**Project kick-off: gear reducer for a robot arm joint**

We are a specialist gearbox maker selling through dealers. Their customers, small builders of robot arms, need a compact, nearly play-free reducer between a servo motor and an arm link. They supply the motor, brake and castings. We plan 3,000 a year, at a works cost below €400.

**Duty**
- Rated output 167 N m at 15 rpm, reduction 107.7, both directions. The motor gives 2.2 N m continuously.
- Emergency stops: 835 N m at the output.
- The link hangs on the reducer alone: 3,900 N of thrust, and 880 N m of tilting moment from a side load of 4,400 N acting 200 mm ahead of its middle.
- Lost motion at most 1 arc minute.
- Life 6,000 hours at rated load.

**Room**
- At most 125 mm from the link's face to the motor's shoulder, and 6 kg.
- The arm's cables run outside the joint.

**Interfaces, fixed by the arms**
- Housing: 123 mm H7 pilots on both sides, eight M6 screws on a 135 mm circle, and two opposite 5 mm dowels on that circle, one 11.25° from a screw.
- Link: 102 mm H7 recess and six M10 screws reaching 15 mm deep. Two lie opposite each other on a 65 mm circle; four lie on a 70 mm circle, 31.5° to either side of those.
- Motor: shaft 14 h6 x 30 with a 5 mm key to DIN 6885. Its flange holds a 30 x 42 lip seal.

**Environment and service**
- Indoor factory use, in any position, filled with grease. The link and motor flange close the two ends; the reducer must seal its own running gap at the output.
- Dealers' workshops must be able to open the reducer, change bearings and close it again without regrinding anything.

**Design reasoning**

## What the joint asks

At 15 rpm the motor turns at 15 × 107.7 = 1,615 rpm. Its 2.2 N m suffices if efficiency exceeds 167 / (107.7 × 2.2) = 70%, so the heavily loaded contacts must roll. The emergency stop, at five times the rating, sizes the steel. One arc minute sizes the fits.

## Reaching 107.7 with almost no play

| Layout inside the 123 mm pilot | Worked at the limits | Verdict |
|---|---|---|
| Two planetary stages | One minute at a 45 mm ring radius is 0.013 mm of play. Three planets put 835 × 0.9 / (3 × 0.045) = 5.6 kN on each ring mesh | Too little play to hold, too few teeth sharing |
| One cycloid stage | 108 pins on a 51.5 mm radius stand 3.0 mm apart; its eccentric runs at motor speed | Pins too thin |
| Spur stage, then cycloid stage | 40 pins stand 8.1 mm apart; cranks turn at 600 rpm against the carrier | Chosen |

A 12-tooth pinion drives 32-tooth gears on the cranks: 1 + 40 × 32 / 12 = 107.67, with the case held.

## Two discs, two cranks

The pins' reaction acts at throw × pins = 40 mm. One disc would therefore push the main bearings sideways with 167 / 0.04 = 4.2 kN, turning with the cranks. Two discs, half a turn apart, cancel this.

Three cranks would lower the bearing loads. But the carrier's posts pass between the cranks. With the same clearance, three posts would each be 16° wide; two cranks leave two posts of 76°. A third crank also adds a gear, two tapered bearings and two roller cages to a €400 product. I take two cranks and pay in longer bearings.

At 835 N m each tapered bearing carries 835 / (4 × 0.02675) = 7.8 kN from torque. With the couple from the opposed discs I estimate 10.8 kN, against a static rating of 18.2 kN.

Life sets the rollers' length. With 8.4 mm rollers in the cages and 7 mm in the tapered bearings, all eight crank bearings together would last an estimated 5,500 hours, or 4,300 with the worst permitted match of bores. I make the rollers, their bearings and the discs 2 mm longer. This raises the ratings from 18 to 21.2 kN and from 14.4 to 17.1 kN, so by at least 1.177 times. The stiffer bearings also feel a poor match more, which adds 2% of load. The worst match then leaves 4,300 × (1.177 / 1.02)^(10/3) = 6,900 hours, for 6 mm of length and 0.5 kg.

## Where the arc minute goes

| Source | Working | Minutes |
|---|---|---|
| Lobe flanks, relieved 0.002 mm | 2 × 0.002 / 40 | 0.34 |
| Roller cages, 0.002 mm play | 0.002 / 26.75 | 0.26 |
| Spur teeth, 0.06 mm backlash | 0.06 / 20 / 40 | 0.26 |

The sum is about 0.9, which leaves nothing for loose bearing cups, so these are pressed in. It also requires lobes ground after hardening. We have no profile grinder, so the discs go outside for that step, in pairs.

The pins are loose, 5 mm thick, and turn in broached grooves of their own diameter. They are sorted in 0.001 mm classes to suit each reducer. I estimate at most 1,400 N on one pin at shock, with twelve sharing.

## Carrying the link

A single crossed roller bearing for this load, 90 x 130 x 16, is larger than the 123 mm pilot. One of 80 x 120 x 16 can't surround the crank bearings, which reach 83.5 mm across; set ahead of them, it would stretch the reducer from 117 to 133 mm, past the limit. Instead, two angular contact bearings, 88 x 112 x 10, sit on either side of the discs. Their rows are 35 mm apart; mounted back to back at 40°, they act 35 + 100 × tan 40° = 119 mm apart.

The front row takes 880 / 0.119 + 4,400 / 2 = 9.6 kN sideways. With up to 15 kN along the axis its static equivalent is 0.5 × 9.6 + 0.26 × 15 = 8.7 kN, so the sideways load decides. The static rating is 15.7 × 42 × 6.35² × cos 40° = 20 kN. Life is tighter: if the full link load never lets up, the rear row's equivalent is 0.35 × 5.2 + 0.57 × 15 = 10.4 kN. With a dynamic rating of about 16.8 kN to ISO 281, it lasts (16.8 / 10.4)³ × 10⁶ / (15 × 60) = 4,700 hours. Tall ribs on the outer rings also keep pins and discs in place.

The price is thin steel: only 2.0 mm remains between a crank bearing's seat and the grinding relief of the main bearing's seat.

## Joints that must not slip

- **Link:** six M10 screws of class 12.9 hold 6 × 52 kN × 0.1 × 0.0342 m = 1,070 N m.
- **Housing:** eight M6 of class 12.9 hold 8 × 18 kN × 0.1 × 0.0675 m = 970 N m.
- **Carrier to rear plate:** half the shock torque, 418 N m, crosses here. Four M8 at about 23 kN hold 285 N m at a friction of 0.1. Two taper pins take the other 133 N m, or 1.9 kN each: 61 MPa in shear. Tilting sends a further 4,400 × (0.2 / 0.119 - 0.5) = 5.2 kN across. With the thrust it also pulls the plate backward with up to 15 kN, and the two tapered bearings there add 2 × 2.7 kN, which costs 20.4 × 0.1 × 31 = 63 N m of friction. If the pins took all of that too, each would carry 5.4 kN, or 174 MPa.

## Pinion on the motor's shaft

With no cables inside, a solid shaft can fill the centre. The two gears load the pinion from opposite sides, so it needs no bearing here and hangs on the motor's shaft. It plugs in from behind through 18 mm passages and the discs' 19.5 mm holes. As these orbit by 1 mm, the 16.8 mm pinion passes with 0.35 mm to spare. The gears lie sunk in the output face, which saves their length.

## Materials and processes at 3,000 a year

| Piece | Material | Process, and what it asks |
|---|---|---|
| Case | 42CrMo4 | Forged ring, turned, broached, ground, nickel plated; open bores for the broach |
| Carrier, rear plate | 42CrMo4 | Forged, turned, milled; bored and ground as a numbered pair |
| Cycloid discs | 100Cr6 | Forged, milled, hardened, ground; stock left on lobes |
| Ring pins | 100Cr6 | Cropped wire, hardened, centreless ground |
| Crankshafts | 16MnCr5 | Turned, hobbed, carburised, ground; undercuts for the wheel |
| Gears, input shaft | 16MnCr5 | Turned, broached, hobbed, carburised, ground; run-out for the hob |
| Thrust washers, crank shims | Spring steel | Blanked, ground |
| Main shim | Spring steel | Laser-cut, ground |

Cost decides for forging. A case sawn from 150 mm bar starts at 8.2 kg and ends at 1.6 kg. It also decides that the rollers run directly on cranks and discs, without rings.

## Bought parts, grease and cables

Bought in are the main, tapered and cage bearings, a 102 x 114 x 7 lip seal, circlips, screws and taper pins. The bearings, the seal and the gear circlip are special sizes, made to order. Grease goes in when the arm is built. There are no cables or hoses.

## Closing it, and opening it again

1. Match discs to a carrier whose crank bores stand equally far apart within 0.008 mm; choose shims.
2. Fit circlips, cups and the front main bearing to the carrier; lower the warmed case over it.
3. Assemble cranks, cages, discs, washers and cones aside; lower the set over the posts and slide in the pins.
4. Fit the rear plate with its circlips, shims, cups and bearing; drive the taper pins and tighten the screws.
5. Fit gears, their circlips and the seal. Plug in the input shaft, already fixed to the motor.

For service, two M6 jacking threads lift the rear plate, two slots let a puller behind its bearing, and the taper pins restore its ground position. Carrier and plate can only be replaced together. The cranks' tapered cones are pressed on against the thrust washers, with cages and discs close behind, so ordinary claws find no room. A puller for them, or room for its claws, must be designed before release.

With the seal and case off, two slots in the carrier let the puller behind the front main bearing's inner ring, which would otherwise have to be cut off. They start 1.8 mm behind the edge of the seal's lip and take 10% of the ring's shoulder. The ring bridges each 15.5 mm gap with two balls above it. The hardest pressed ball carries 5 × 9.6 / (42 × cos 40°) = 1.5 kN, of which 1.0 kN acts along the axis. The ring's section there is at least 2.9 x 8.4 mm, or 34 mm³ in bending, so it sees at most 2,000 × 15.5 / 4 / 34 = 230 MPa, which hardened bearing steel bears easily.

## Check against the brief

| Target | Verdict |
|---|---|
| Reduction 107.7 | Met: 107.67 |
| 167 N m from a 2.2 N m motor | To be tested; 1.94 N m at an assumed 80% efficiency |
| 835 N m stops | Crank bearings and screwed joints hold the torque by calculation, if the arm's builders use class 12.9 screws, which we must prescribe; lobes, pins, crankshafts, roller cages, gear teeth, and the rear plate's joint under torque and tilting together, to be tested |
| Thrust and tilting | Main bearings sized with margin for static load, 9.6 kN against 20 kN; the 2.0 mm walls to be tested |
| 1 minute of lost motion | To be tested; 0.9 by sum, only with ground lobes |
| 6,000 hours | Crank bearings met by calculation: an estimated 6,900 for all eight together, with the worst permitted match of bores. Main bearings missed, at 4,700 for the rear row alone under constant full link load: they need a higher dynamic rating, unless the buyers confirm that this load acts only part of the time |
| 125 mm long | Met: 117 mm |
| 6 kg | About 5.7 kg estimated; to be weighed |
| Interfaces | Met |
| Sealed output gap | Lip seal fitted; to be tested |
| Dealer service | Met for the main bearings: the rear plate and its bearing come off and go back without regrinding, and slots let a puller behind the inner rings of both main bearings. Open for the cranks' cones, which still lack a way off |
| €400 | Not costed; to be worked out from suppliers' prices and our own machining times before release. Two cranks, forged blanks and ringless roller cages serve it; outside grinding and special bearings work against it |

design.py (build123d, millimetres) builds the pieces and their assembly, and ends with product, the parts list, where each made piece names the folder of its shop programs.

FILE: design.py
"""RV reducer for a robot arm joint: 167 N m, ratio 107.7, two cranks, two cycloid discs, 40 ring pins.

The pieces are built about the main axis Z, which runs from the output face (z = 0) back toward the motor.
The cranks lie on Y and the carrier's posts on X.
"""
from collections import namedtuple
from math import acos, atan2, cos, degrees, hypot, isclose, pi, radians, sin, tan

from build123d import *


Corner = namedtuple("Corner", "r z chamfer fillet", defaults=(0, 0))
Thread = namedtuple("Thread", "d pitch drill mouth")
Teeth = namedtuple("Teeth", "count module angle shift thinned outside")

# Edges
EDGE = 0.5
SMALL_EDGE = 0.3
ROOT = 0.5
RELIEF_W, RELIEF_DEPTH = 2, 0.3  # run-out for the wheel at a ground seat
CENTRE_D, CENTRE_PILOT_D, CENTRE_DEPTH = 2.6, 1.2, 3

# Cycloid stage
PINS = 40
LOBES = PINS - 1
PIN_CIRCLE_R = 51.5
PIN_D, PIN_L = 5, 24.5  # sorted in classes of 0.001; each reducer takes the class that leaves its flanks their relief
GROOVE_D, PIN_LAND_R = PIN_D, PIN_CIRCLE_R + 0.2  # a groove holds less than half of its pin, which turns there and has no room to give way
THROW = 1
DISC_W = 12.2
# The lobes are profile ground after hardening, outside this shop. With the play of cages and spur teeth the output has 0.9 minutes of backlash.
FLANK_RELIEF, TIP_RELIEF = 0.002, 0.02
DISC_CENTRE_D, DISC_RECESS_D, DISC_RECESS = 19.5, 89, 0.2  # the discs touch at their rims only
DISC_NOTCH_D = 4  # for timing: it faces a root, and takes the assembly mandrel's key; each disc's notch points the way of its eccentrics
DISC_HOLE_D, DISC_HOLE_R, DISC_HOLE_ANGLE = 6.6, 39, 57  # grease passes here, and the fixture holds here
WINDOW_GAP = THROW + 0.5

# Spur stage
MODULE, PRESSURE_ANGLE = 1.25, 25
BACKLASH = 0.03  # off each tooth
PINION = Teeth(12, MODULE, PRESSURE_ANGLE, 0.05, BACKLASH, 16.8)
GEAR = Teeth(32, MODULE, PRESSURE_ANGLE, -0.61, BACKLASH, 40.8)
CRANK_R = 26.75
SPUR_RATIO = GEAR.count / PINION.count
RATIO = 1 + PINS * SPUR_RATIO

# Ratings
RATED_TORQUE, SHOCK_TORQUE = 167, 835  # N m
EFFICIENCY = 0.8
THRUST, TILTING_MOMENT, LOAD_ARM = 3900, 880, 200  # N, N m, and mm ahead of the discs

# Bearings
MAIN_BORE, MAIN_OD, MAIN_W, MAIN_RING_W = 88, 112, 10, 8.4
BALLS, BALL_D = 42, 6.35
TAPER_BORE, TAPER_OD, TAPER_W, CONE_W, CUP_W = 14, 30, 12, 12, 10  # C 17.1 kN, C0 18.2 kN; shock torque puts 10.8 kN on each
TAPER_ROLLERS, TAPER_ROLLER_L, CUP_ANGLE, CONE_ANGLE, CUP_MOUTH_D = 15, 9, 14, 9.8, 27.9
CAGE_BORE, CAGE_OD, CAGE_W, CAGE_ROLLERS, CAGE_ROLLER_L = 21, 29, 12, 16, 10.4
MAIN_SEAT_D, MAIN_HOUSING_D = MAIN_BORE + 0.02, MAIN_OD - 0.01  # m5 and M6
JOURNAL_D, CUP_SEAT_D = TAPER_BORE + 0.01, TAPER_OD - 0.015  # m5 and N5; play round a cup would be backlash at the output
MAIN_SEAT_BAND, MAIN_HOUSING_BAND = [-0.007, 0.008], [-0.018, 0.004]  # the limits of these fits, from the sizes as drawn
JOURNAL_BAND, CUP_SEAT_BAND = [-0.003, 0.005], [-0.006, 0.003]
SEAT_POSITION = 0.008  # the zone for the bearings' seats, the eccentrics and the discs' bores

# Rings, washers and shims
CLIP_T, CLIP_GROOVE_D, CLIP_GROOVE_W = 1, 11.5, 1.1
CLIP_BACK, CLIP_NECK, CLIP_LUG, CLIP_TURN = 2.6, 1.7, 3.5, 8
BORE_CLIP_T, BORE_GROOVE_D, BORE_GROOVE_W = 1.2, 31.4, 1.3  # DIN 472 30 x 1.2
BORE_CLIP_BACK, BORE_CLIP_NECK, BORE_CLIP_LUG = 3, 1.6, 4.8
WASHER_BORE, WASHER_OD, WASHER_T = 15, 26, 1  # it keeps the roller cage in, and stays clear of the orbiting disc
CRANK_SHIM_BORE, CRANK_SHIM_OD, CRANK_SHIM_T = 24.5, 29.8, 1.2  # graded 0.8 to 1.8 to set the preload
MAIN_SHIM_BORE, MAIN_SHIM_OD, MAIN_SHIM_T = 88.3, 97, 1  # graded 0.6 to 1.4, and chosen from the measured stack before the ring is pressed on

# Stations along the main axis
TIP_Z = 2
GEAR_Z = 4.5
NOSE_Z = 5
SEAL_Z = 5.5
FLANGE_Z, FLANGE_T = 29, 14
PINS_Z, PINS_W = 28, 24.6
CASE_END, LENGTH = 61, 71
INPUT_END = 117
PINS_END = PINS_Z + PINS_W
DISC_PLAY = (PINS_W - 2 * DISC_W) / 3
DISC_Z = (PINS_Z + DISC_PLAY, PINS_END - DISC_PLAY - DISC_W)
CARRIER_SHOULDER = PINS_Z - MAIN_W
CARRIER_FLOOR, PLATE_Z = PINS_Z - 0.5, PINS_END + 0.5
PLATE_SHOULDER = PINS_END + MAIN_W + MAIN_SHIM_T
FRONT_CONE, REAR_CONE = PINS_Z - WASHER_T, PINS_END + WASHER_T
FRONT_CUP, REAR_CUP = FRONT_CONE - TAPER_W, REAR_CONE + TAPER_W
FRONT_CLIP, REAR_CLIP = FRONT_CUP - BORE_CLIP_T, REAR_CUP + CRANK_SHIM_T
FRONT_GROOVE, REAR_GROOVE = FRONT_CLIP, REAR_CLIP + BORE_CLIP_T - BORE_GROOVE_W  # the preload presses each circlip on its groove's outer flank

# Case
FLANGE_D, BARREL_D = 145, 123  # the barrel is the h7 spigot on both sides
BOLTS, BOLT_CIRCLE_D, BOLT_HOLE_D = 8, 135, 6.6  # clearance for M6, ISO 273
CASE_DOWEL_D, CASE_DOWEL_ANGLE = 5, -11.25  # for ISO 2338 5 m6
SEAL_OD, SEAL_W = 114, 7
SEAL_SQUEEZE, LIP_SQUEEZE = 0.15, 0.6  # on the radius, at the rubber rim and at the main lip

# Carrier and rear plate
OUTPUT_D, OUTPUT_EDGE = 102, 0.8  # h7 spigot and seal land
POCKET_D, POCKET_DEPTH, OPENING_D = 42, 11.7, 31  # the depth leaves the circlip's groove its edge
PASSAGE_D = 18  # the pinion passes through
OUTPUT_TAP = Thread(10, 1.5, 8.5, 10.3)
SCREW_TAP = Thread(8, 1.25, 6.8, 8.5)  # M8
JACK_TAP, JACK_R = Thread(6, 1, 5, 6.4), 22  # M6; two screws here lift the plate off the posts
OUTPUT_INNER_R, OUTPUT_OUTER_R, OUTPUT_ANGLE = 32.5, 35, 31.5
OUTPUT_THREAD, OUTPUT_DRILLED = 15, 19
POST_INNER, POST_OUTER, POST_ANGLE, POST_CORNER, POST_ROOT = 17.5, 41.5, 38, 5, 0.8
SCREW_R, SCREW_ANGLE, SCREW_L, SCREW_THREAD, SCREW_DRILLED = 31, 22, 25, 18, 22
SCREW_HOLE_D, COUNTERBORE_D, COUNTERBORE_DEPTH = 9, 14, 8.6
TAPER_PIN_R, TAPER_PIN_D, TAPER_PIN_L, PIN_TAPER = 35, 6, 30, 1 / 50  # ISO 8736; the plate goes back where it was when the pair was ground
TAPER_PIN_Z, TAPER_PIN_GRIP = LENGTH - 2 - TAPER_PIN_L, 0.01  # its small end, and how tight it is driven
PIN_HOLE_DRILL, PIN_HOLE_END, PIN_HOLE_FLOOR, PIN_HOLE_MOUTH = 5.8, TAPER_PIN_Z - 2, TAPER_PIN_Z - 4, 7.2
PLATE_D, PLATE_RIM, PLATE_BOSS_D = 98, 5.5, 88
PULLER_SLOT_D, PULLER_SLOT_R = 20, 44.5  # the claws of a puller reach behind the main inner rings here, in carrier and plate
DRILL_POINT = 140

# Crankshaft and spur gear
GEAR_W, HUB_D = 6.5, 18
HUB_END = FRONT_CONE - CONE_W
CRANK_END = REAR_CONE + CONE_W
CRANK_TIP_D = 12
# An involute spline, tight on its flanks. It has as many teeth as the gear, which is thus in time wherever it goes on
SPLINE = Teeth(GEAR.count, 0.4, PRESSURE_ANGLE, 0.35, 0, 13.8)  # the stock hob's 25 degrees for a spline's 30
SPLINE_END, SPLINE_NECK_D, HUB_BORE, HUB_ROOT_D = 9.5, 11, 12.4, 14  # the hob runs out over the neck
ECCENTRIC_D = CAGE_BORE - 0.002  # the rollers' raceway; the rollers are sorted to leave this play
NECK_W, NECK_D = 1.1, 18.4
UNDERCUT_D, UNDERCUT_W, UNDERCUT_R, UNDERCUT_RAMP = TAPER_BORE - 0.4, 2, 0.6, 15  # DIN 509 E 0.6 x 0.2
ECCENTRIC_W = (PINS_W - NECK_W) / 2
TIMING_HOLE_D, TIMING_HOLE_R = 2.8, 11
TIMING_MARK_D, TIMING_MARK_R, TIMING_MARK_ANGLE = 1.2, 9.7, 98

# Input shaft. It hangs on the motor's shaft alone: it is fixed there on the bench, and plugged in from the back with the motor.
PINION_END, HOB_ROOM, INPUT_NECK_D, INPUT_NECK_ROOT = 12, 13, 11, 2
SHANK_D, SHANK_ROOT, COUPLING_Z = 16, 2, 80
COUPLING_D = 30
LAND_END, LAND_LEAD, LAND_LEAD_ANGLE = 98, 3, 20  # hardened and plunge ground for a DIN 3760 30 x 42 seal in the arm's motor flange
MOTOR_D, MOTOR_DEPTH, MOTOR_KEY_W, MOTOR_KEYWAY_TO = 14, 32, 5, 9.3  # H7, for a servo motor's shaft 14 h6 x 30 with DIN 6885 key
CHIP_ROOM_D, CHIP_ROOM_W, MOTOR_DRILL, MOTOR_DRILLED = 19.4, 4, 13, 33
SET_SCREW_D, SET_SCREW_L, SET_SCREW_Z = 5, 5, 105  # M5

FROM_BELOW = (Align.CENTER, Align.CENTER, Align.MIN)
FROM_ABOVE = (Align.CENTER, Align.CENTER, Align.MAX)


def polar(r, angle):
    return r * cos(radians(angle)), r * sin(radians(angle))


def fourfold(r, angle):
    """Four places, mirrored about X and Y."""
    return [polar(r, a) for a in (angle, 180 - angle, 180 + angle, -angle)]


CRANKS = [(0, CRANK_R), (0, -CRANK_R)]
BOLT_HOLES = [polar(BOLT_CIRCLE_D / 2, k * 360 / BOLTS) for k in range(BOLTS)]
CASE_DOWELS = [polar(BOLT_CIRCLE_D / 2, CASE_DOWEL_ANGLE + a) for a in (0, 180)]
PIN_PLACES = [polar(PIN_CIRCLE_R, k * 360 / PINS) for k in range(PINS)]
OUTPUT_HOLES = [(OUTPUT_INNER_R, 0), (-OUTPUT_INNER_R, 0), *fourfold(OUTPUT_OUTER_R, OUTPUT_ANGLE)]
SCREWS = fourfold(SCREW_R, SCREW_ANGLE)
TAPER_PINS = [(TAPER_PIN_R, 0), (-TAPER_PIN_R, 0)]
JACK_HOLES = [(JACK_R, 0), (-JACK_R, 0)]
PULLER_SLOTS = [polar(PULLER_SLOT_R + PULLER_SLOT_D / 2, a) for a in (0, 180)]
DISC_HOLES = fourfold(DISC_HOLE_R, DISC_HOLE_ANGLE)

# Half sections of the turned pieces
CASE_OUTSIDE = [
    Corner(BARREL_D / 2, NOSE_Z, EDGE), Corner(BARREL_D / 2, FLANGE_Z, fillet=ROOT),
    Corner(FLANGE_D / 2, FLANGE_Z, EDGE), Corner(FLANGE_D / 2, FLANGE_Z + FLANGE_T, EDGE),
    Corner(BARREL_D / 2, FLANGE_Z + FLANGE_T, fillet=ROOT), Corner(BARREL_D / 2, CASE_END, 2 * EDGE)]
CASE_FRONT_BORE = [
    Corner(SEAL_OD / 2, NOSE_Z, SMALL_EDGE), Corner(SEAL_OD / 2, SEAL_Z + SEAL_W, fillet=ROOT),
    Corner(MAIN_HOUSING_D / 2, SEAL_Z + SEAL_W, SMALL_EDGE), Corner(MAIN_HOUSING_D / 2, PINS_Z), Corner(PIN_LAND_R, PINS_Z)]
CASE_REAR_BORE = [Corner(MAIN_HOUSING_D / 2, CASE_END, EDGE), Corner(MAIN_HOUSING_D / 2, PINS_END), Corner(PIN_LAND_R, PINS_END)]
CARRIER_OUTSIDE = [
    Corner(OUTPUT_D / 2, 0, OUTPUT_EDGE), Corner(OUTPUT_D / 2, CARRIER_SHOULDER, SMALL_EDGE),
    Corner(MAIN_SEAT_D / 2, CARRIER_SHOULDER), Corner(MAIN_SEAT_D / 2, CARRIER_FLOOR, EDGE)]
CARRIER_BORE = [
    Corner(OPENING_D / 2, 0), Corner(OPENING_D / 2, POCKET_DEPTH),
    Corner(PASSAGE_D / 2, POCKET_DEPTH, EDGE), Corner(PASSAGE_D / 2, CARRIER_FLOOR, EDGE)]
PLATE_OUTSIDE = [
    Corner(MAIN_SEAT_D / 2, PLATE_Z, EDGE), Corner(MAIN_SEAT_D / 2, PLATE_SHOULDER),
    Corner(PLATE_D / 2, PLATE_SHOULDER, SMALL_EDGE), Corner(PLATE_D / 2, PLATE_SHOULDER + PLATE_RIM, EDGE),
    Corner(PLATE_BOSS_D / 2, PLATE_SHOULDER + PLATE_RIM, fillet=1), Corner(PLATE_BOSS_D / 2, LENGTH, EDGE)]
PLATE_BORE = [Corner(PASSAGE_D / 2, LENGTH, 2 * EDGE), Corner(PASSAGE_D / 2, PLATE_Z)]
PIN_HOLE = [(round((TAPER_PIN_D - TAPER_PIN_GRIP + (z - TAPER_PIN_Z) * PIN_TAPER) / 2, 3), z) for z in (PIN_HOLE_END, LENGTH)]
CRANK_FRONT = [
    Corner(CRANK_TIP_D / 2, TIP_Z, EDGE), Corner(CRANK_TIP_D / 2, GEAR_Z), Corner(SPLINE.outside / 2, GEAR_Z, SMALL_EDGE),
    Corner(SPLINE.outside / 2, SPLINE_END), Corner(SPLINE_NECK_D / 2, SPLINE_END, fillet=ROOT), Corner(SPLINE_NECK_D / 2, HUB_END, fillet=ROOT),
    Corner(JOURNAL_D / 2, HUB_END, SMALL_EDGE)]
GEAR_OUTSIDE = [
    Corner(GEAR.outside / 2, 0, SMALL_EDGE), Corner(GEAR.outside / 2, GEAR_W, SMALL_EDGE),
    Corner(HUB_D / 2, GEAR_W, fillet=ROOT), Corner(HUB_D / 2, HUB_END - GEAR_Z, SMALL_EDGE)]
GEAR_BORE = [Corner(HUB_BORE / 2, 0), Corner(HUB_BORE / 2, HUB_END - GEAR_Z, EDGE)]
INPUT_OUTSIDE = [
    Corner(PINION.outside / 2, TIP_Z, SMALL_EDGE), Corner(PINION.outside / 2, PINION_END),
    Corner(INPUT_NECK_D / 2, PINION_END, fillet=INPUT_NECK_ROOT), Corner(INPUT_NECK_D / 2, PINION_END + HOB_ROOM, fillet=INPUT_NECK_ROOT),
    Corner(SHANK_D / 2, PINION_END + HOB_ROOM), Corner(SHANK_D / 2, COUPLING_Z, fillet=SHANK_ROOT),
    Corner(COUPLING_D / 2 - LAND_LEAD * tan(radians(LAND_LEAD_ANGLE)), COUPLING_Z), Corner(COUPLING_D / 2, COUPLING_Z + LAND_LEAD),
    Corner(COUPLING_D / 2, INPUT_END, EDGE)]
MOTOR_BORE = [Corner(MOTOR_D / 2, INPUT_END, EDGE), Corner(MOTOR_D / 2, INPUT_END - MOTOR_DEPTH)]


def half_section(corners):
    """A sketch to revolve about Z, with its chamfers and fillets."""
    corners = [Corner(*c) for c in corners]
    with BuildSketch(Plane.XZ) as section:
        with BuildLine():
            Polyline([(c.r, c.z) for c in corners], close=True)
        make_face()
        for c in corners:
            vertex = section.vertices().sort_by_distance((c.r, c.z, 0))[0]
            if c.chamfer:
                chamfer(vertex, c.chamfer)
            if c.fillet:
                fillet(vertex, c.fillet)
    return section.sketch


def band(bore, outside, z, width):
    """The half section of a plain ring or groove."""
    return half_section([(bore / 2, z), (outside / 2, z), (outside / 2, z + width), (bore / 2, z + width)])


def mouths(builder, d, *stations):
    """The round edges of diameter d at these stations."""
    return [e for e in builder.edges().filter_by(GeomType.CIRCLE)
            if isclose(e.radius, d / 2) and any(isclose(e.arc_center.Z, z) for z in stations)]


def blind_hole(d, depth, drill, drilled, mouth):
    """A tapped hole that runs from z = 0 toward +Z, with its chamfer and the drill's point."""
    point = drill / 2 / tan(radians(DRILL_POINT / 2))
    with BuildPart() as hole:
        revolve(half_section([(0, 0), (mouth / 2, 0), (d / 2, (mouth - d) / 2), (d / 2, depth), (drill / 2, depth),
                              (drill / 2, drilled), (0, drilled + point)]), Axis.Z)
    return hole.part


def taper_pin_hole():
    """One hole through the rear plate and into a post."""
    point = PIN_HOLE_DRILL / 2 / tan(radians(DRILL_POINT / 2))
    with BuildPart() as hole:
        revolve(half_section([(0, PIN_HOLE_FLOOR - point), (PIN_HOLE_DRILL / 2, PIN_HOLE_FLOOR), (PIN_HOLE_DRILL / 2, PIN_HOLE_END),
                              *PIN_HOLE, (0, LENGTH)]), Axis.Z)
        with Locations((0, 0, LENGTH)):
            Cone(0, PIN_HOLE_MOUTH / 2, PIN_HOLE_MOUTH / 2, align=FROM_ABOVE)
    return hole.part


def centre_hole(z, way):
    """The half section of a 60 degree centre hole in the end face at z."""
    cone = (CENTRE_D - CENTRE_PILOT_D) / 2 / tan(radians(30))
    point = CENTRE_PILOT_D / 2 / tan(radians(59))
    return half_section([(0, z), (CENTRE_D / 2, z), (CENTRE_PILOT_D / 2, z + way * cone),
                         (CENTRE_PILOT_D / 2, z + way * (CENTRE_DEPTH - point)), (0, z + way * CENTRE_DEPTH)])


def undercut(z, way, journal_r, shoulder_r):
    """The corners of a crank's undercut, from the journal to the shoulder at z; the journal lies toward way."""
    slope = tan(radians(UNDERCUT_RAMP))
    floor = UNDERCUT_W - (TAPER_BORE - UNDERCUT_D) / 2 / slope
    return [Corner(journal_r, z + way * (floor + (journal_r - UNDERCUT_D / 2) / slope)), Corner(UNDERCUT_D / 2, z + way * floor),
            Corner(UNDERCUT_D / 2, z, fillet=UNDERCUT_R), Corner(shoulder_r, z)]


def post_outline(gap=0):
    """The post on +X; with a gap, its window in a disc."""
    inner = (POST_INNER, POST_INNER * tan(radians(POST_ANGLE)))
    outer = polar(POST_OUTER, POST_ANGLE)
    with BuildSketch() as outline:
        with BuildLine():
            Polyline(outer, inner, (inner[0], -inner[1]), (outer[0], -outer[1]))
            ThreePointArc((outer[0], -outer[1]), (POST_OUTER, 0), outer)
        make_face()
        fillet(outline.vertices(), POST_CORNER)
        if gap:
            offset(amount=gap)
    return outline.sketch


def cycloid(t):
    """The disc's outline, t from 0 to 2 pi: the path of a pin's centre, less the pin and the relief, which grows where a pin has little lever."""
    shortening = THROW * PINS / PIN_CIRCLE_R
    lean = atan2(sin(LOBES * t), 1 / shortening - cos(LOBES * t))
    lever = sin(lean) / shortening
    pin = PIN_D / 2 + FLANK_RELIEF + (TIP_RELIEF - FLANK_RELIEF) * (1 - lever ** 2) ** 4
    return (PIN_CIRCLE_R * cos(t) - pin * cos(t - lean) - THROW * cos(PINS * t),
            PIN_CIRCLE_R * sin(t) - pin * sin(t - lean) - THROW * sin(PINS * t))


def disc_outline():
    """One curve from each lobe's tip to the next, with its points closest in the root."""
    pitch = 2 * pi / LOBES
    steps = [0.15 * u + 0.35 * u * abs(u) for u in (i / 14 - 1 for i in range(29))]
    with BuildSketch() as outline:
        with BuildLine():
            for k in range(LOBES):
                Spline([cycloid((k + step) * pitch) for step in steps])
        make_face()
    return outline.sketch


def flank_angle(teeth, r):
    """From the middle of a gap to its involute flank at radius r, in radians."""
    alpha, pitch = radians(teeth.angle), teeth.module * teeth.count / 2
    half_tooth = (teeth.module * (pi / 2 + 2 * teeth.shift * tan(alpha)) - teeth.thinned) / 2
    roll = acos(pitch * cos(alpha) / r)
    return pi / teeth.count - half_tooth / pitch - (tan(alpha) - alpha) + tan(roll) - roll


def hub_spline():
    """The ends and middles of the arcs of the gear's broached bore, which has the crank's own flanks."""
    pitch = 360 / SPLINE.count
    flank = [(r, degrees(flank_angle(SPLINE, r))) for r in (HUB_BORE / 2, (HUB_BORE + HUB_ROOT_D) / 4, HUB_ROOT_D / 2)]
    tooth = [*flank, (HUB_ROOT_D / 2, pitch / 2), *[(r, pitch - a) for r, a in flank[::-1]], (HUB_BORE / 2, pitch)]
    return [polar(r, k * pitch + a) for k in range(SPLINE.count) for r, a in tooth]


def tooth_gaps(teeth, first):
    """The gaps of involute teeth as their hob leaves them; first is the angle of the first one."""
    alpha, pitch, beyond = radians(teeth.angle), teeth.module * teeth.count / 2, teeth.outside / 2 + 0.16 * teeth.module
    hob_tip = 0.3 * teeth.module
    sunk = teeth.module * (1.25 - teeth.shift) - hob_tip
    aside = pitch * flank_angle(teeth, pitch) - sunk * tan(alpha) - hob_tip / cos(alpha)

    def root(lean):
        x, y = pitch - sunk - hob_tip * cos(lean), sunk * tan(lean) + hob_tip * sin(lean)
        return hypot(x, y), atan2(y, x) + (aside - sunk * tan(lean)) / pitch

    blend = [root((pi / 2 - alpha) * i / 5) for i in range(6)]
    flank = [(r, flank_angle(teeth, r)) for r in (blend[-1][0] + (beyond - blend[-1][0]) * i / 6 for i in range(1, 7))]
    left, right = ([polar(r, side * degrees(a)) for r, a in blend + flank] for side in (1, -1))
    with BuildSketch() as gap:
        with BuildLine():
            for side in (left, right):
                Spline(side[:6])
                Spline(side[5:])
            ThreePointArc(left[0], (blend[0][0], 0), right[0])
            ThreePointArc(left[-1], (beyond, 0), right[-1])
        make_face()
    with BuildSketch() as gaps:
        with PolarLocations(0, teeth.count, start_angle=first):
            add(gap.sketch)
    return gaps.sketch


def make_case():
    with BuildPart() as case:
        revolve(half_section(CASE_OUTSIDE + CASE_REAR_BORE + CASE_FRONT_BORE[::-1]), Axis.Z)
        for z in (PINS_Z - RELIEF_W, PINS_END):
            revolve(band(MAIN_OD - 1, MAIN_OD + 2 * RELIEF_DEPTH, z, RELIEF_W), Axis.Z, mode=Mode.SUBTRACT)
        with Locations(Plane.XY.offset(PINS_Z)), Locations(*PIN_PLACES):
            Cylinder(GROOVE_D / 2, PINS_W, align=FROM_BELOW, mode=Mode.SUBTRACT)
        with Locations(Plane.XY.offset(FLANGE_Z + FLANGE_T)):
            with Locations(*BOLT_HOLES):
                Hole(BOLT_HOLE_D / 2, FLANGE_T)
            with Locations(*CASE_DOWELS):
                Hole(CASE_DOWEL_D / 2, FLANGE_T)
    return case.part


def make_carrier():
    with BuildPart() as carrier:
        revolve(half_section(CARRIER_OUTSIDE + CARRIER_BORE[::-1]), Axis.Z)
        revolve(band(MAIN_BORE - 2 * RELIEF_DEPTH, MAIN_BORE + 1, CARRIER_SHOULDER, RELIEF_W), Axis.Z, mode=Mode.SUBTRACT)
        with BuildSketch(Plane.XY.offset(CARRIER_FLOOR)):
            with PolarLocations(0, 2):
                add(post_outline())
        extrude(amount=PLATE_Z - CARRIER_FLOOR)
        floor = carrier.faces().filter_by(Plane.XY).sort_by_distance((0, CRANK_R, CARRIER_FLOOR))[0]
        fillet([e for w in floor.inner_wires() if len(w.edges()) > 1 for e in w.edges()], POST_ROOT)
        with Locations(*CRANKS):
            Cylinder(POCKET_D / 2, POCKET_DEPTH, align=FROM_BELOW, mode=Mode.SUBTRACT)
            Cylinder(CUP_SEAT_D / 2, CARRIER_FLOOR, align=FROM_BELOW, mode=Mode.SUBTRACT)
            with Locations((0, 0, FRONT_GROOVE)):
                Cylinder(BORE_GROOVE_D / 2, BORE_GROOVE_W, align=FROM_BELOW, mode=Mode.SUBTRACT)
        chamfer(mouths(carrier, CUP_SEAT_D, POCKET_DEPTH, CARRIER_FLOOR), SMALL_EDGE)
        with Locations(*OUTPUT_HOLES):
            add(blind_hole(OUTPUT_TAP.d, OUTPUT_THREAD, OUTPUT_TAP.drill, OUTPUT_DRILLED, OUTPUT_TAP.mouth), mode=Mode.SUBTRACT)
        with Locations(*[Location((x, y, PLATE_Z), (180, 0, 0)) for x, y in SCREWS]):
            add(blind_hole(SCREW_TAP.d, SCREW_THREAD, SCREW_TAP.drill, SCREW_DRILLED, SCREW_TAP.mouth), mode=Mode.SUBTRACT)
        with Locations(*TAPER_PINS):
            add(taper_pin_hole(), mode=Mode.SUBTRACT)
        with Locations(Plane.XY.offset(SEAL_Z + SEAL_W)), Locations(*PULLER_SLOTS):
            Cylinder(PULLER_SLOT_D / 2, CARRIER_SHOULDER - SEAL_Z - SEAL_W, align=FROM_BELOW, mode=Mode.SUBTRACT)
    return carrier.part


def make_rear_plate():
    with BuildPart() as plate:
        revolve(half_section(PLATE_OUTSIDE + PLATE_BORE), Axis.Z)
        revolve(band(MAIN_BORE - 2 * RELIEF_DEPTH, MAIN_BORE + 1, PLATE_SHOULDER - RELIEF_W, RELIEF_W), Axis.Z, mode=Mode.SUBTRACT)
        with Locations(Plane.XY.offset(LENGTH)):
            with Locations(*CRANKS):
                Hole(CUP_SEAT_D / 2)
            with Locations(*SCREWS):
                CounterBoreHole(SCREW_HOLE_D / 2, COUNTERBORE_D / 2, COUNTERBORE_DEPTH)
            with Locations(*JACK_HOLES):
                CounterSinkHole(JACK_TAP.d / 2, JACK_TAP.mouth / 2, counter_sink_angle=90)
        with Locations(*TAPER_PINS):
            add(taper_pin_hole(), mode=Mode.SUBTRACT)
        with Locations(Plane.XY.offset(PLATE_SHOULDER)), Locations(*PULLER_SLOTS):
            Cylinder(PULLER_SLOT_D / 2, PLATE_RIM, align=FROM_BELOW, mode=Mode.SUBTRACT)
        with Locations(Plane.XY.offset(REAR_GROOVE)), Locations(*CRANKS):
            Cylinder(BORE_GROOVE_D / 2, BORE_GROOVE_W, align=FROM_BELOW, mode=Mode.SUBTRACT)
        chamfer(mouths(plate, CUP_SEAT_D, PLATE_Z, LENGTH), SMALL_EDGE)
    return plate.part


def make_cycloid_disc():
    with BuildPart() as disc:
        extrude(disc_outline(), DISC_W, dir=(0, 0, 1))
        with Locations((0, 0, DISC_W)):
            Cone(DISC_RECESS_D / 2, DISC_RECESS_D / 2 + DISC_RECESS, DISC_RECESS, align=FROM_ABOVE, mode=Mode.SUBTRACT)
        with BuildSketch():
            with PolarLocations(0, 2):
                add(post_outline(WINDOW_GAP))
        extrude(amount=DISC_W, mode=Mode.SUBTRACT)
        with Locations(Plane.XY.offset(DISC_W)):
            Hole(DISC_CENTRE_D / 2)
            with Locations((DISC_CENTRE_D / 2, 0)):
                Hole(DISC_NOTCH_D / 2)
            with Locations(*CRANKS):
                Hole(CAGE_OD / 2)
            with Locations(*DISC_HOLES):
                Hole(DISC_HOLE_D / 2)
        chamfer(mouths(disc, CAGE_OD, 0, DISC_W - DISC_RECESS), SMALL_EDGE)
    return disc.part


def make_ring_pin():
    with BuildPart() as pin:
        Cylinder(PIN_D / 2, PIN_L, align=FROM_BELOW)
        fillet(pin.edges().filter_by(GeomType.CIRCLE), SMALL_EDGE)
    return pin.part


def make_crankshaft():
    with BuildPart() as crank:
        revolve(half_section([(0, TIP_Z), *CRANK_FRONT,
                              *undercut(PINS_Z, -1, JOURNAL_D / 2, NECK_D / 2), *undercut(PINS_END, 1, JOURNAL_D / 2, NECK_D / 2)[::-1],
                              (JOURNAL_D / 2, CRANK_END, EDGE), (0, CRANK_END)]), Axis.Z)
        with Locations((THROW, 0, PINS_Z), (-THROW, 0, PINS_END - ECCENTRIC_W)):
            Cylinder(ECCENTRIC_D / 2, ECCENTRIC_W, align=FROM_BELOW)
        chamfer(mouths(crank, ECCENTRIC_D, PINS_Z, PINS_END), SMALL_EDGE)
        revolve(band(CLIP_GROOVE_D, CRANK_TIP_D + 1, GEAR_Z - CLIP_GROOVE_W, CLIP_GROOVE_W), Axis.Z, mode=Mode.SUBTRACT)
        for z, way in ((TIP_Z, 1), (CRANK_END, -1)):
            revolve(centre_hole(z, way), Axis.Z, mode=Mode.SUBTRACT)
        extrude(tooth_gaps(SPLINE, 0), SPLINE_END, dir=(0, 0, 1), mode=Mode.SUBTRACT)
    return crank.part


def make_spur_gear():
    with BuildPart() as gear:
        revolve(half_section(GEAR_OUTSIDE + GEAR_BORE[::-1]), Axis.Z)
        extrude(tooth_gaps(GEAR, 0), GEAR_W, dir=(0, 0, 1), mode=Mode.SUBTRACT)
        with BuildSketch():
            with BuildLine():
                bore = hub_spline()
                for arc in zip(bore[::2], bore[1::2], bore[2::2] + bore[:1]):
                    ThreePointArc(*arc)
            make_face()
        extrude(amount=HUB_END - GEAR_Z, mode=Mode.SUBTRACT)
        with Locations((-TIMING_HOLE_R, 0, GEAR_W)):
            Hole(TIMING_HOLE_D / 2, GEAR_W)
        with Locations(polar(TIMING_MARK_R, TIMING_MARK_ANGLE)):
            Cone(TIMING_MARK_D / 2, 0, TIMING_MARK_D / 2, align=FROM_BELOW, mode=Mode.SUBTRACT)
    return gear.part


def make_input_shaft():
    floor = INPUT_END - MOTOR_DRILLED
    point = MOTOR_DRILL / 2 / tan(radians(DRILL_POINT / 2))
    with BuildPart() as shaft:
        revolve(half_section([(0, TIP_Z), *INPUT_OUTSIDE, *MOTOR_BORE, (MOTOR_DRILL / 2, INPUT_END - MOTOR_DEPTH),
                              (MOTOR_DRILL / 2, floor), (0, floor - point)]), Axis.Z)
        extrude(tooth_gaps(PINION, 180 / PINION.count), PINION_END + INPUT_NECK_ROOT, dir=(0, 0, 1), mode=Mode.SUBTRACT)
        revolve(centre_hole(TIP_Z, 1), Axis.Z, mode=Mode.SUBTRACT)
        with Locations((0, 0, INPUT_END - MOTOR_DEPTH)):
            Cylinder(CHIP_ROOM_D / 2, CHIP_ROOM_W, align=FROM_BELOW, mode=Mode.SUBTRACT)
            Box(MOTOR_KEYWAY_TO, MOTOR_KEY_W, MOTOR_DEPTH, align=(Align.MIN, Align.CENTER, Align.MIN), mode=Mode.SUBTRACT)
        with Locations(Plane((COUPLING_D / 2, 0, SET_SCREW_Z), z_dir=(1, 0, 0))):
            Hole(SET_SCREW_D / 2, COUPLING_D / 2 - MOTOR_KEYWAY_TO)
    return shaft.part


def make_thrust_washer():
    with BuildPart() as washer:
        revolve(band(WASHER_BORE, WASHER_OD, 0, WASHER_T), Axis.Z)
    return washer.part


def make_crank_shim():
    with BuildPart() as shim:
        revolve(band(CRANK_SHIM_BORE, CRANK_SHIM_OD, 0, CRANK_SHIM_T), Axis.Z)
    return shim.part


def make_main_shim():
    with BuildPart() as shim:
        revolve(band(MAIN_SHIM_BORE, MAIN_SHIM_OD, 0, MAIN_SHIM_T), Axis.Z)
    return shim.part


# Bought parts. A main bearing stands on its outer ring's tall rib, which keeps the pins and discs in place.
BALL_R, BALL_Z = (MAIN_BORE + MAIN_OD) / 4, 5.2


def make_main_outer_ring():
    rib, rib_w, land, mouth = BALL_R - 2.6, 1.2, BALL_R + 1.2, BALL_R + 3.1
    with BuildPart() as ring:
        revolve(half_section([(rib, 0), (MAIN_OD / 2, 0, SMALL_EDGE), (MAIN_OD / 2, MAIN_RING_W, SMALL_EDGE), (mouth, MAIN_RING_W),
                              (mouth, BALL_Z), (land, BALL_Z), (land, rib_w), (rib, rib_w)]), Axis.Z)
        with Locations((0, 0, BALL_Z)):
            Torus(BALL_R, BALL_D / 2 + 0.03, mode=Mode.SUBTRACT)
    return ring.part


def make_main_inner_ring():
    """With its balls and their cage."""
    start, land, mouth = MAIN_W - MAIN_RING_W, BALL_R - 1.2, BALL_R - 2.9
    with BuildPart() as ring:
        revolve(half_section([(MAIN_BORE / 2, start, SMALL_EDGE), (mouth, start), (mouth, BALL_Z), (land, BALL_Z),
                              (land, MAIN_W), (MAIN_BORE / 2, MAIN_W, SMALL_EDGE)]), Axis.Z)
        with Locations((0, 0, BALL_Z)):
            Torus(BALL_R, BALL_D / 2 - 0.12, mode=Mode.SUBTRACT)
            with PolarLocations(BALL_R, BALLS):
                Sphere(BALL_D / 2, rotation=(90, 0, 0))
        revolve(band(2 * BALL_R - 1.2, 2 * BALL_R + 1.2, start, 2 * (BALL_Z - start)), Axis.Z)
    return ring.part


# A tapered roller bearing stands on its cone's large end; raceways and rollers meet in one apex.
APEX_Z = TAPER_W - CUP_W + CUP_MOUTH_D / 2 / tan(radians(CUP_ANGLE))


def raceway(z, angle):
    return (APEX_Z - z) * tan(radians(angle)), z


def make_taper_cup():
    with BuildPart() as cup:
        revolve(half_section([raceway(TAPER_W - CUP_W, CUP_ANGLE), (TAPER_OD / 2, TAPER_W - CUP_W, SMALL_EDGE),
                              (TAPER_OD / 2, TAPER_W, SMALL_EDGE), raceway(TAPER_W, CUP_ANGLE)]), Axis.Z)
    return cup.part


def make_taper_cone():
    """With its rollers and their cage."""
    lean, taper = (CUP_ANGLE + CONE_ANGLE) / 2, radians(CUP_ANGLE - CONE_ANGLE) / 2
    large_r, large_z, small_r, small_z, large_end = 11.3, 1.4, 9.1, 11, 2.1
    track, cage_ends, cage_in, cage_out, film = CONE_ANGLE + 0.15, (1.6, 11.5), lean + 0.3, lean + 0.9, 0.02
    reach = (APEX_Z - large_end) / cos(radians(lean))
    with BuildPart() as cone:
        revolve(half_section([(TAPER_BORE / 2, 0, SMALL_EDGE), (large_r, 0), (large_r, large_z), raceway(large_z, track),
                              raceway(small_z, track), (small_r, small_z), (small_r, CONE_W), (TAPER_BORE / 2, CONE_W, SMALL_EDGE)]), Axis.Z)
        with PolarLocations(0, TAPER_ROLLERS), Locations(Location((reach * sin(radians(lean)), 0, large_end), (0, -lean, 0))):
            Cone(reach * tan(taper) - film, (reach - TAPER_ROLLER_L) * tan(taper) - film, TAPER_ROLLER_L, align=FROM_BELOW)
        revolve(half_section([raceway(z, cage_in) for z in cage_ends] + [raceway(z, cage_out) for z in cage_ends[::-1]]), Axis.Z)
    return cone.part


def make_roller_cage():
    with BuildPart() as cage:
        revolve(band(CAGE_BORE + 1.4, CAGE_OD - 1.2, 0, CAGE_W), Axis.Z)
        with Locations((0, 0, CAGE_W / 2)), PolarLocations((CAGE_BORE + CAGE_OD) / 4, CAGE_ROLLERS):
            Cylinder((CAGE_OD - CAGE_BORE) / 4, CAGE_ROLLER_L, rotation=(0, 0, 90))
    return cage.part


def make_lip_seal():
    """Air side at z = 0: a dust lip, and behind it the main lip, which its garter spring presses on the carrier."""
    land, rim = OUTPUT_D / 2, SEAL_OD / 2 + SEAL_SQUEEZE
    with BuildPart() as seal:
        revolve(half_section([(rim, 0, SMALL_EDGE), (rim, SEAL_W, EDGE), (rim - 1.5, SEAL_W), (rim - 1.5, 2), (land + 2.4, 2), (land + 1.8, 3.2),
                              (land + 2.4, 6.2), (land + 1, 6.6), (land - LIP_SQUEEZE, 5.2), (land + 0.8, 3), (land + 0.8, 1.6), (land, 0.6), (land, 0.2),
                              (land + 1, 0)]), Axis.Z)
        revolve(band(OUTPUT_D + 3.6, SEAL_OD - 2.4, 0, SMALL_EDGE), Axis.Z, mode=Mode.SUBTRACT)
        with Locations((0, 0, 5.2)):
            Torus(land + 2.5, 0.7)
        with PolarLocations(land + 3.3, 5, start_angle=87):  # the mould's pin marks
            Cylinder(0.8, 1, align=FROM_BELOW, mode=Mode.SUBTRACT)
    return seal.part


def make_gear_circlip():
    """Lugs toward -X."""
    groove = CLIP_GROOVE_D / 2
    with BuildPart() as clip:
        with BuildSketch():
            Circle(groove + CLIP_LUG)
            Polygon((0, 0), polar(20, 138), polar(20, 222), align=None, mode=Mode.INTERSECT)
            fillet(vertices().group_by(Axis.X)[-2], 1)
            with Locations(((CLIP_BACK - CLIP_NECK) / 2, 0)):
                Circle(groove + (CLIP_BACK + CLIP_NECK) / 2)
            Circle(groove, mode=Mode.SUBTRACT)
            Rectangle(20, 0.8, align=(Align.MAX, Align.CENTER), mode=Mode.SUBTRACT)
            with Locations(*[polar(groove + CLIP_LUG / 2, a) for a in (165, 195)]):
                Circle(0.85, mode=Mode.SUBTRACT)
        extrude(amount=CLIP_T)
    return clip.part


def make_bore_circlip():
    """Lugs toward -X."""
    groove = BORE_GROOVE_D / 2
    with BuildSketch() as lugs:
        Circle(groove)
        Circle(groove - BORE_CLIP_LUG, mode=Mode.SUBTRACT)
        Polygon((0, 0), polar(24, 150), polar(24, 210), align=None, mode=Mode.INTERSECT)
    with BuildPart() as clip:
        with BuildSketch():
            Circle(groove)
            with Locations(((BORE_CLIP_NECK - BORE_CLIP_BACK) / 2, 0)):
                Circle(groove - (BORE_CLIP_BACK + BORE_CLIP_NECK) / 2, mode=Mode.SUBTRACT)
            add(lugs.sketch)
            Rectangle(20, 4.5, align=(Align.MAX, Align.CENTER), mode=Mode.SUBTRACT)
            with Locations(*[polar(groove - BORE_CLIP_LUG / 2 - 0.2, a) for a in (159, 201)]):
                Circle(1, mode=Mode.SUBTRACT)
        extrude(amount=BORE_CLIP_T)
    return clip.part


def make_carrier_screw():
    """ISO 4762 M8."""
    shank_r, head_r, head_h, socket, socket_depth = SCREW_TAP.d / 2, 6.5, 8, 6, 4.4
    with BuildPart() as screw:
        revolve(half_section([(0, -SCREW_L), (shank_r, -SCREW_L, 0.6), (shank_r, 0), (head_r, 0), (head_r, head_h, 0.7), (0, head_h)]), Axis.Z)
        with BuildSketch(Plane.XY.offset(head_h)):
            RegularPolygon(socket / 2, 6, major_radius=False)
        extrude(amount=-socket_depth, mode=Mode.SUBTRACT)
    return screw.part


def make_taper_pin():
    """ISO 8736, with its M4 puller thread."""
    with BuildPart() as pin:
        Cone(TAPER_PIN_D / 2, (TAPER_PIN_D + TAPER_PIN_L * PIN_TAPER) / 2, TAPER_PIN_L, align=FROM_BELOW)
        chamfer(pin.edges().filter_by(GeomType.CIRCLE), EDGE)
        with Locations((0, 0, TAPER_PIN_L)):
            Hole(2, 8)
    return pin.part


def make_set_screw():
    """ISO 4026 M5."""
    with BuildPart() as screw:
        Cylinder(SET_SCREW_D / 2, SET_SCREW_L, align=FROM_ABOVE)
        chamfer(screw.edges().sort_by(Axis.Z)[0], 0.6)
        with BuildSketch():
            RegularPolygon(1.25, 6, major_radius=False)
        extrude(amount=-2, mode=Mode.SUBTRACT)
    return screw.part


# The reducer lies with its axis along +x and its output face at x = 0.
UNIT = Location(Plane((0, 0, FLANGE_D / 2), x_dir=(0, 1, 0), z_dir=(1, 0, 0)))
BACK, FRONT = [1, 0, 0], [-1, 0, 0]


def at(z, x=0, y=0, turn=0, flip=False):
    return UNIT * Pos(x, y, z) * Rot(180 * flip, 0, turn)


def point(z, x=0, y=0):
    return list(at(z, x, y).position)


def copies(name, *numbers):
    return [f"{name}-{n}" for n in numbers]


def put(names, way, travel):
    return {"put": names, "from": way, "travel": travel}


def fit(d, z, size, centre=(0, 0)):
    """A round face that is held to its size and place."""
    return {"at": [*centre, z], "d": d, "size": size, "position": SEAT_POSITION}


def half_tolerances(z):
    """Carrier or rear plate: the cups' seats are measured from the joint face and the main bearing's seat."""
    return {"datums": [[(POST_INNER + POST_OUTER) / 2, 0, PLATE_Z], [MAIN_SEAT_D / 2, 0, z]],
            "features": [fit(MAIN_SEAT_D, z, MAIN_SEAT_BAND), *[fit(CUP_SEAT_D, z, CUP_SEAT_BAND, c) for c in CRANKS]]}

if __name__ == "__main__":
    pin, disc, crank, gear = make_ring_pin(), make_cycloid_disc(), make_crankshaft(), make_spur_gear()
    main_outer, main_inner, cup, cone = make_main_outer_ring(), make_main_inner_ring(), make_taper_cup(), make_taper_cone()
    cage, washer, crank_shim = make_roller_cage(), make_thrust_washer(), make_crank_shim()
    gear_clip, bore_clip, screw, taper_pin = make_gear_circlip(), make_bore_circlip(), make_carrier_screw(), make_taper_pin()
    main_places = [at(PINS_Z, flip=True), at(PINS_END)]
    taper_places = [at(z, x, y, flip=flip) for z, flip in ((FRONT_CONE, True), (REAR_CONE, False)) for x, y in CRANKS]
    throws = list(zip((THROW, -THROW), DISC_Z))
    rows = (PINS_Z - BALL_Z, PINS_END + BALL_Z)

    assembly = Compound(children=[
        at(0) * make_case(),  # Case-1
        at(0) * make_carrier(),  # Carrier-1
        at(0) * make_rear_plate(),  # Rear plate-1
        at(0) * make_input_shaft(),  # Input shaft-1
        at(DISC_Z[0], THROW) * disc,  # Cycloid disc-1
        at(DISC_Z[1] + DISC_W, -THROW, turn=180, flip=True) * disc,  # Cycloid disc-2
        *[at(PINS_Z + (PINS_W - PIN_L) / 2, x, y) * pin for x, y in PIN_PLACES],  # Ring pin
        *[at(0, x, y) * crank for x, y in CRANKS],  # Crankshaft
        *[at(GEAR_Z, x, y) * gear for x, y in CRANKS],  # Spur gear
        *[at(GEAR_Z - CLIP_T, x, y, CLIP_TURN) * gear_clip for x, y in CRANKS],  # Gear circlip
        *[at(z + (DISC_W - CAGE_W) / 2, x + throw, y) * cage for throw, z in throws for x, y in CRANKS],  # Roller cage
        *[at(z, x, y) * washer for z in (FRONT_CONE, PINS_END) for x, y in CRANKS],  # Thrust washer
        *[place * cone for place in taper_places],  # Taper cone
        *[place * cup for place in taper_places],  # Taper cup
        *[at(REAR_CUP, x, y) * crank_shim for x, y in CRANKS],  # Crank shim
        *[at(z, x, y) * bore_clip for z in (FRONT_CLIP, REAR_CLIP) for x, y in CRANKS],  # Bore circlip
        *[place * main_outer for place in main_places],  # Main outer ring
        *[place * main_inner for place in main_places],  # Main inner ring
        at(PLATE_SHOULDER - MAIN_SHIM_T) * make_main_shim(),  # Main shim-1
        *[at(LENGTH - COUNTERBORE_DEPTH, x, y) * screw for x, y in SCREWS],  # Carrier screw
        *[at(TAPER_PIN_Z, x, y) * taper_pin for x, y in TAPER_PINS],  # Taper pin
        at(SET_SCREW_Z, MOTOR_KEYWAY_TO + SET_SCREW_L) * Rot(0, 90, 0) * make_set_screw(),  # Set screw-1
        at(SEAL_Z) * make_lip_seal(),  # Lip seal-1
    ])

    ring_pins = copies("Ring pin", *range(1, PINS + 1))
    main_bearing = f"angular contact ball bearing {MAIN_BORE} x {MAIN_OD} x {MAIN_W}, 40 degrees"
    taper_bearing = f"tapered roller bearing {TAPER_BORE} x {TAPER_OD} x {TAPER_W}, C 17.1 kN, C0 18.2 kN"
    bright = "#d6d6d9 steel"
    bearing_steel = {"material": "bearing steel 100Cr6", "finish": "steel"}
    clip_steel = {"material": "spring steel", "finish": "blackened steel", "flexible": True}

    product = {
        "name": "RV reducer for a robot arm joint",
        "yearly": 3000,
        "part_of": "robot arm",
        "stands": False,
        "mounted": ["Case-1"],
        "pieces": {
            "Case": {"folder": "case", "material": "alloy steel 42CrMo4", "finish": "#cfc8b4 nickel"},
            "Carrier": {"folder": "carrier", "material": "alloy steel 42CrMo4", "finish": bright},
            "Rear plate": {"folder": "rear_plate", "material": "alloy steel 42CrMo4", "finish": bright},
            "Input shaft": {"folder": "input_shaft", "material": "case-hardening steel 16MnCr5", "finish": bright},
            "Crankshaft": {"folder": "crankshaft", "material": "case-hardening steel 16MnCr5", "finish": bright},
            "Spur gear": {"folder": "spur_gear", "material": "case-hardening steel 16MnCr5", "finish": bright},
            "Cycloid disc": {"folder": "cycloid_disc", "material": "bearing steel 100Cr6", "finish": "steel"},
            "Ring pin": {"folder": "ring_pin", "material": "bearing steel 100Cr6", "finish": "steel"},
            "Thrust washer": {"folder": "thrust_washer", "material": "spring steel", "finish": "steel"},
            "Crank shim": {"folder": "crank_shim", "material": "spring steel", "finish": "steel"},
            "Main shim": {"folder": "main_shim", "material": "spring steel", "finish": "steel"},
            # Main, tapered and cage bearings, the seal and the gear circlip are special sizes, bought to order.
            "Main outer ring": {"bought": main_bearing, **bearing_steel},
            "Main inner ring": {"bought": main_bearing, **bearing_steel},
            "Taper cup": {"bought": taper_bearing, **bearing_steel},
            "Taper cone": {"bought": taper_bearing, **bearing_steel},
            "Roller cage": {"bought": f"needle roller and cage bearing K {CAGE_BORE} x {CAGE_OD} x {CAGE_W}, C 21.2 kN", **bearing_steel},
            "Lip seal": {"bought": f"rotary shaft lip seal TC {OUTPUT_D} x {SEAL_OD} x {SEAL_W}, NBR on a steel insert",
                         "material": "rubber NBR", "finish": "black rubber", "grams": 22},
            "Gear circlip": {"bought": "reinforced external circlip 12 x 1, for the groove of DIN 471", **clip_steel},
            "Bore circlip": {"bought": f"internal circlip DIN 472 {TAPER_OD} x {BORE_CLIP_T}", **clip_steel},
            "Carrier screw": {"bought": f"ISO4762 M{SCREW_TAP.d}x{SCREW_L}", "finish": "blackened steel"},
            "Taper pin": {"bought": f"ground taper pin with puller thread ISO 8736 A {TAPER_PIN_D} x {TAPER_PIN_L}", "material": "steel C45", "finish": "steel"},
            "Set screw": {"bought": f"ISO4026 M{SET_SCREW_D}x{SET_SCREW_L}", "finish": "blackened steel"},
        },
        "bodies": {
            "case": ["Case-1", "Lip seal-1", *copies("Main outer ring", 1, 2), *ring_pins],
            "carrier": ["Carrier-1", "Rear plate-1", "Main shim-1", *copies("Main inner ring", 1, 2),
                        *copies("Taper cup", 1, 2, 3, 4), *copies("Bore circlip", 1, 2, 3, 4), *copies("Crank shim", 1, 2),
                        *copies("Carrier screw", 1, 2, 3, 4), *copies("Taper pin", 1, 2)],
            "input": ["Input shaft-1", "Set screw-1"],
            **{f"crank {n}": [f"Crankshaft-{n}", f"Spur gear-{n}", f"Gear circlip-{n}", *copies("Taper cone", n, n + 2),
                              *copies("Thrust washer", n, n + 2), *copies("Roller cage", n, n + 2)] for n in (1, 2)},
            **{f"disc {n}": [f"Cycloid disc-{n}"] for n in (1, 2)},
        },
        # The case is warmed to take the main bearings' outer rings, so that no press force crosses the balls.
        # The carrier screws (class 12.9, 37 N m) and the set screw go in with threadlocker, which is no join here
        "joins": [
            ["Lip seal-1", "Case-1", "press"],
            *[[f"Main outer ring-{n}", "Case-1", "press"] for n in (1, 2)],
            ["Main inner ring-1", "Carrier-1", "press"],
            ["Main inner ring-2", "Rear plate-1", "press"],
            *[[f"Taper pin-{n}", half, "press"] for n in (1, 2) for half in ("Carrier-1", "Rear plate-1")],
            *[[f"Taper cone-{n + k}", f"Crankshaft-{n}", "press"] for n in (1, 2) for k in (0, 2)],
            *[[f"Taper cup-{n + k}", half, "press"] for n in (1, 2) for k, half in ((0, "Carrier-1"), (2, "Rear plate-1"))],
        ],
        # Two cranks tie the discs to the carrier with next to no play, so discs are matched to a carrier whose bores stand as far apart within 0.008.
        "tolerances": {
            "Case": {"features": [fit(MAIN_HOUSING_D, z, MAIN_HOUSING_BAND) for z in rows]},
            "Carrier": half_tolerances(rows[0]),
            "Rear plate": half_tolerances(rows[1]),
            "Crankshaft": {"datums": [[NECK_D / 2, 0, PINS_Z], [JOURNAL_D / 2, 0, rows[0]]],
                           "features": [*[fit(JOURNAL_D, z, JOURNAL_BAND) for z in rows],
                                        *[fit(ECCENTRIC_D, z + DISC_W / 2, "js5", (throw, 0)) for throw, z in throws]]},
            "Cycloid disc": {"features": [fit(CAGE_OD, DISC_W / 2, "JS5", c) for c in CRANKS]},
        },
        "joints": [
            {"name": "output", "type": "hinge", "on": "case", "moves": "carrier", "at": point(PINS_Z), "axis": BACK},
            # The input shaft runs in the bearings of the arm's motor.
            {"name": "input", "type": "hinge", "on": "case", "moves": "input", "at": point(INPUT_END - MOTOR_DEPTH / 2), "axis": BACK, "hosted": True},
            *[{"name": f"crank {n}", "type": "hinge", "on": "carrier", "moves": f"crank {n}", "at": point(FRONT_CONE, x, y), "axis": BACK}
              for n, (x, y) in enumerate(CRANKS, 1)],
            *[{"name": f"disc {n}", "type": "hinge", "on": "crank 1", "moves": f"disc {n}", "at": point(z + DISC_W / 2, throw, CRANK_R), "axis": BACK}
              for n, (throw, z) in enumerate(throws, 1)],
        ],
        "loops": [{"between": [f"disc {n}", "crank 2"], "at": point(z + DISC_W / 2, throw, -CRANK_R), "axis": BACK}
                  for n, (throw, z) in enumerate(throws, 1)],
        # The input's angle counts from the case, and the cranks' from the carrier, which takes the spur gears round the pinion.
        "couples": [
            *[{"follows": f"crank {n}", "drive": "input", "ratio": -PINS / RATIO, "between": [f"Spur gear-{n}", "Input shaft-1"]} for n in (1, 2)],
            {"follows": "output", "drive": "crank 1", "ratio": -1 / PINS, "between": ["Cycloid disc-1", "Ring pin-1"]},
        ],
        "order": [
            {"put": ["Carrier-1"]},
            put(copies("Bore circlip", 1, 2), FRONT, 16),
            put(copies("Taper cup", 1, 2), BACK, 40),
            put(["Main inner ring-1", "Main outer ring-1"], BACK, 40),
            put(["Case-1"], BACK, 50),
            {"group": "crank set", "steps": [
                {"put": ["Crankshaft-1"]},
                put(["Roller cage-1"], FRONT, 40),
                put(["Cycloid disc-1"], FRONT, 40),
                put(["Crankshaft-2"], BACK, 40),
                put(["Roller cage-2"], FRONT, 40),
                put(copies("Roller cage", 3, 4), BACK, 27),
                put(["Cycloid disc-2"], BACK, 27),
                put(copies("Thrust washer", 1, 2), FRONT, 27),
                put(copies("Thrust washer", 3, 4), BACK, 15),
                put(copies("Taper cone", 1, 2), FRONT, 27),
                put(copies("Taper cone", 3, 4), BACK, 15)]},
            put(["@crank set"], BACK, 62),
            put(ring_pins, BACK, 37),
            {"group": "rear set", "steps": [
                {"put": ["Rear plate-1"]},
                put(copies("Bore circlip", 3, 4), BACK, 10),
                put(copies("Crank shim", 1, 2), FRONT, 17),
                put(copies("Taper cup", 3, 4), FRONT, 17),
                put(["Main shim-1"], FRONT, 15),
                put(["Main inner ring-2", "Main outer ring-2"], FRONT, 15)]},
            put(["@rear set"], BACK, 17),
            put(copies("Taper pin", 1, 2), BACK, 35),
            put(copies("Carrier screw", 1, 2, 3, 4), BACK, 36),
            put(copies("Spur gear", 1, 2), FRONT, 18),
            put(copies("Gear circlip", 1, 2), FRONT, 6),
            put(["Lip seal-1"], FRONT, 15),
            {"group": "input set", "steps": [{"put": ["Input shaft-1"]}, put(["Set screw-1"], [0, 1, 0], 8)]},
            put(["@input set"], BACK, 72),
        ],
        "show": [
            {"move": {"input": 360 * RATIO / PINS}, "seconds": 2},
            {"move": {"input": 180 * RATIO}, "seconds": 3},
            {"move": {"input": 90 * RATIO}, "seconds": 1.5},
        ],
        "spec": {
            "size": [INPUT_END, FLANGE_D, FLANGE_D],
            "grams": 5740,
            # The arm's castings, on liquid gasket, close the grease space at both ends; the rear one holds the seal that runs on the input's hub.
            # Four of the output's six holes lie on the circle named, and two on a smaller one
            "mates": [["Case-1", f"PCD {BOLT_CIRCLE_D}"], ["Carrier-1", f"PCD {2 * OUTPUT_OUTER_R}"], ["Carrier-1", f"M{OUTPUT_TAP.d}"]],
            "loads": [{"joint": "output", "newton_metres": SHOCK_TORQUE}, {"on": "Carrier-1", "newtons": THRUST, "way": BACK},
                      {"on": "Carrier-1", "newtons": 1000 * TILTING_MOMENT / LOAD_ARM, "way": [0, 0, -1], "at": point(PINS_Z + PINS_W / 2 - LOAD_ARM)}],
            # The motor is the arm's: "rated" is what it must give at the input for the rated output.
            "work": [{"drive": "input", "by": "motor", "out": "output", "travel": 360 / RATIO, "newtons": 1000 * RATED_TORQUE,
                      "rated": 1000 * RATED_TORQUE / RATIO / EFFICIENCY}],
        },
    }
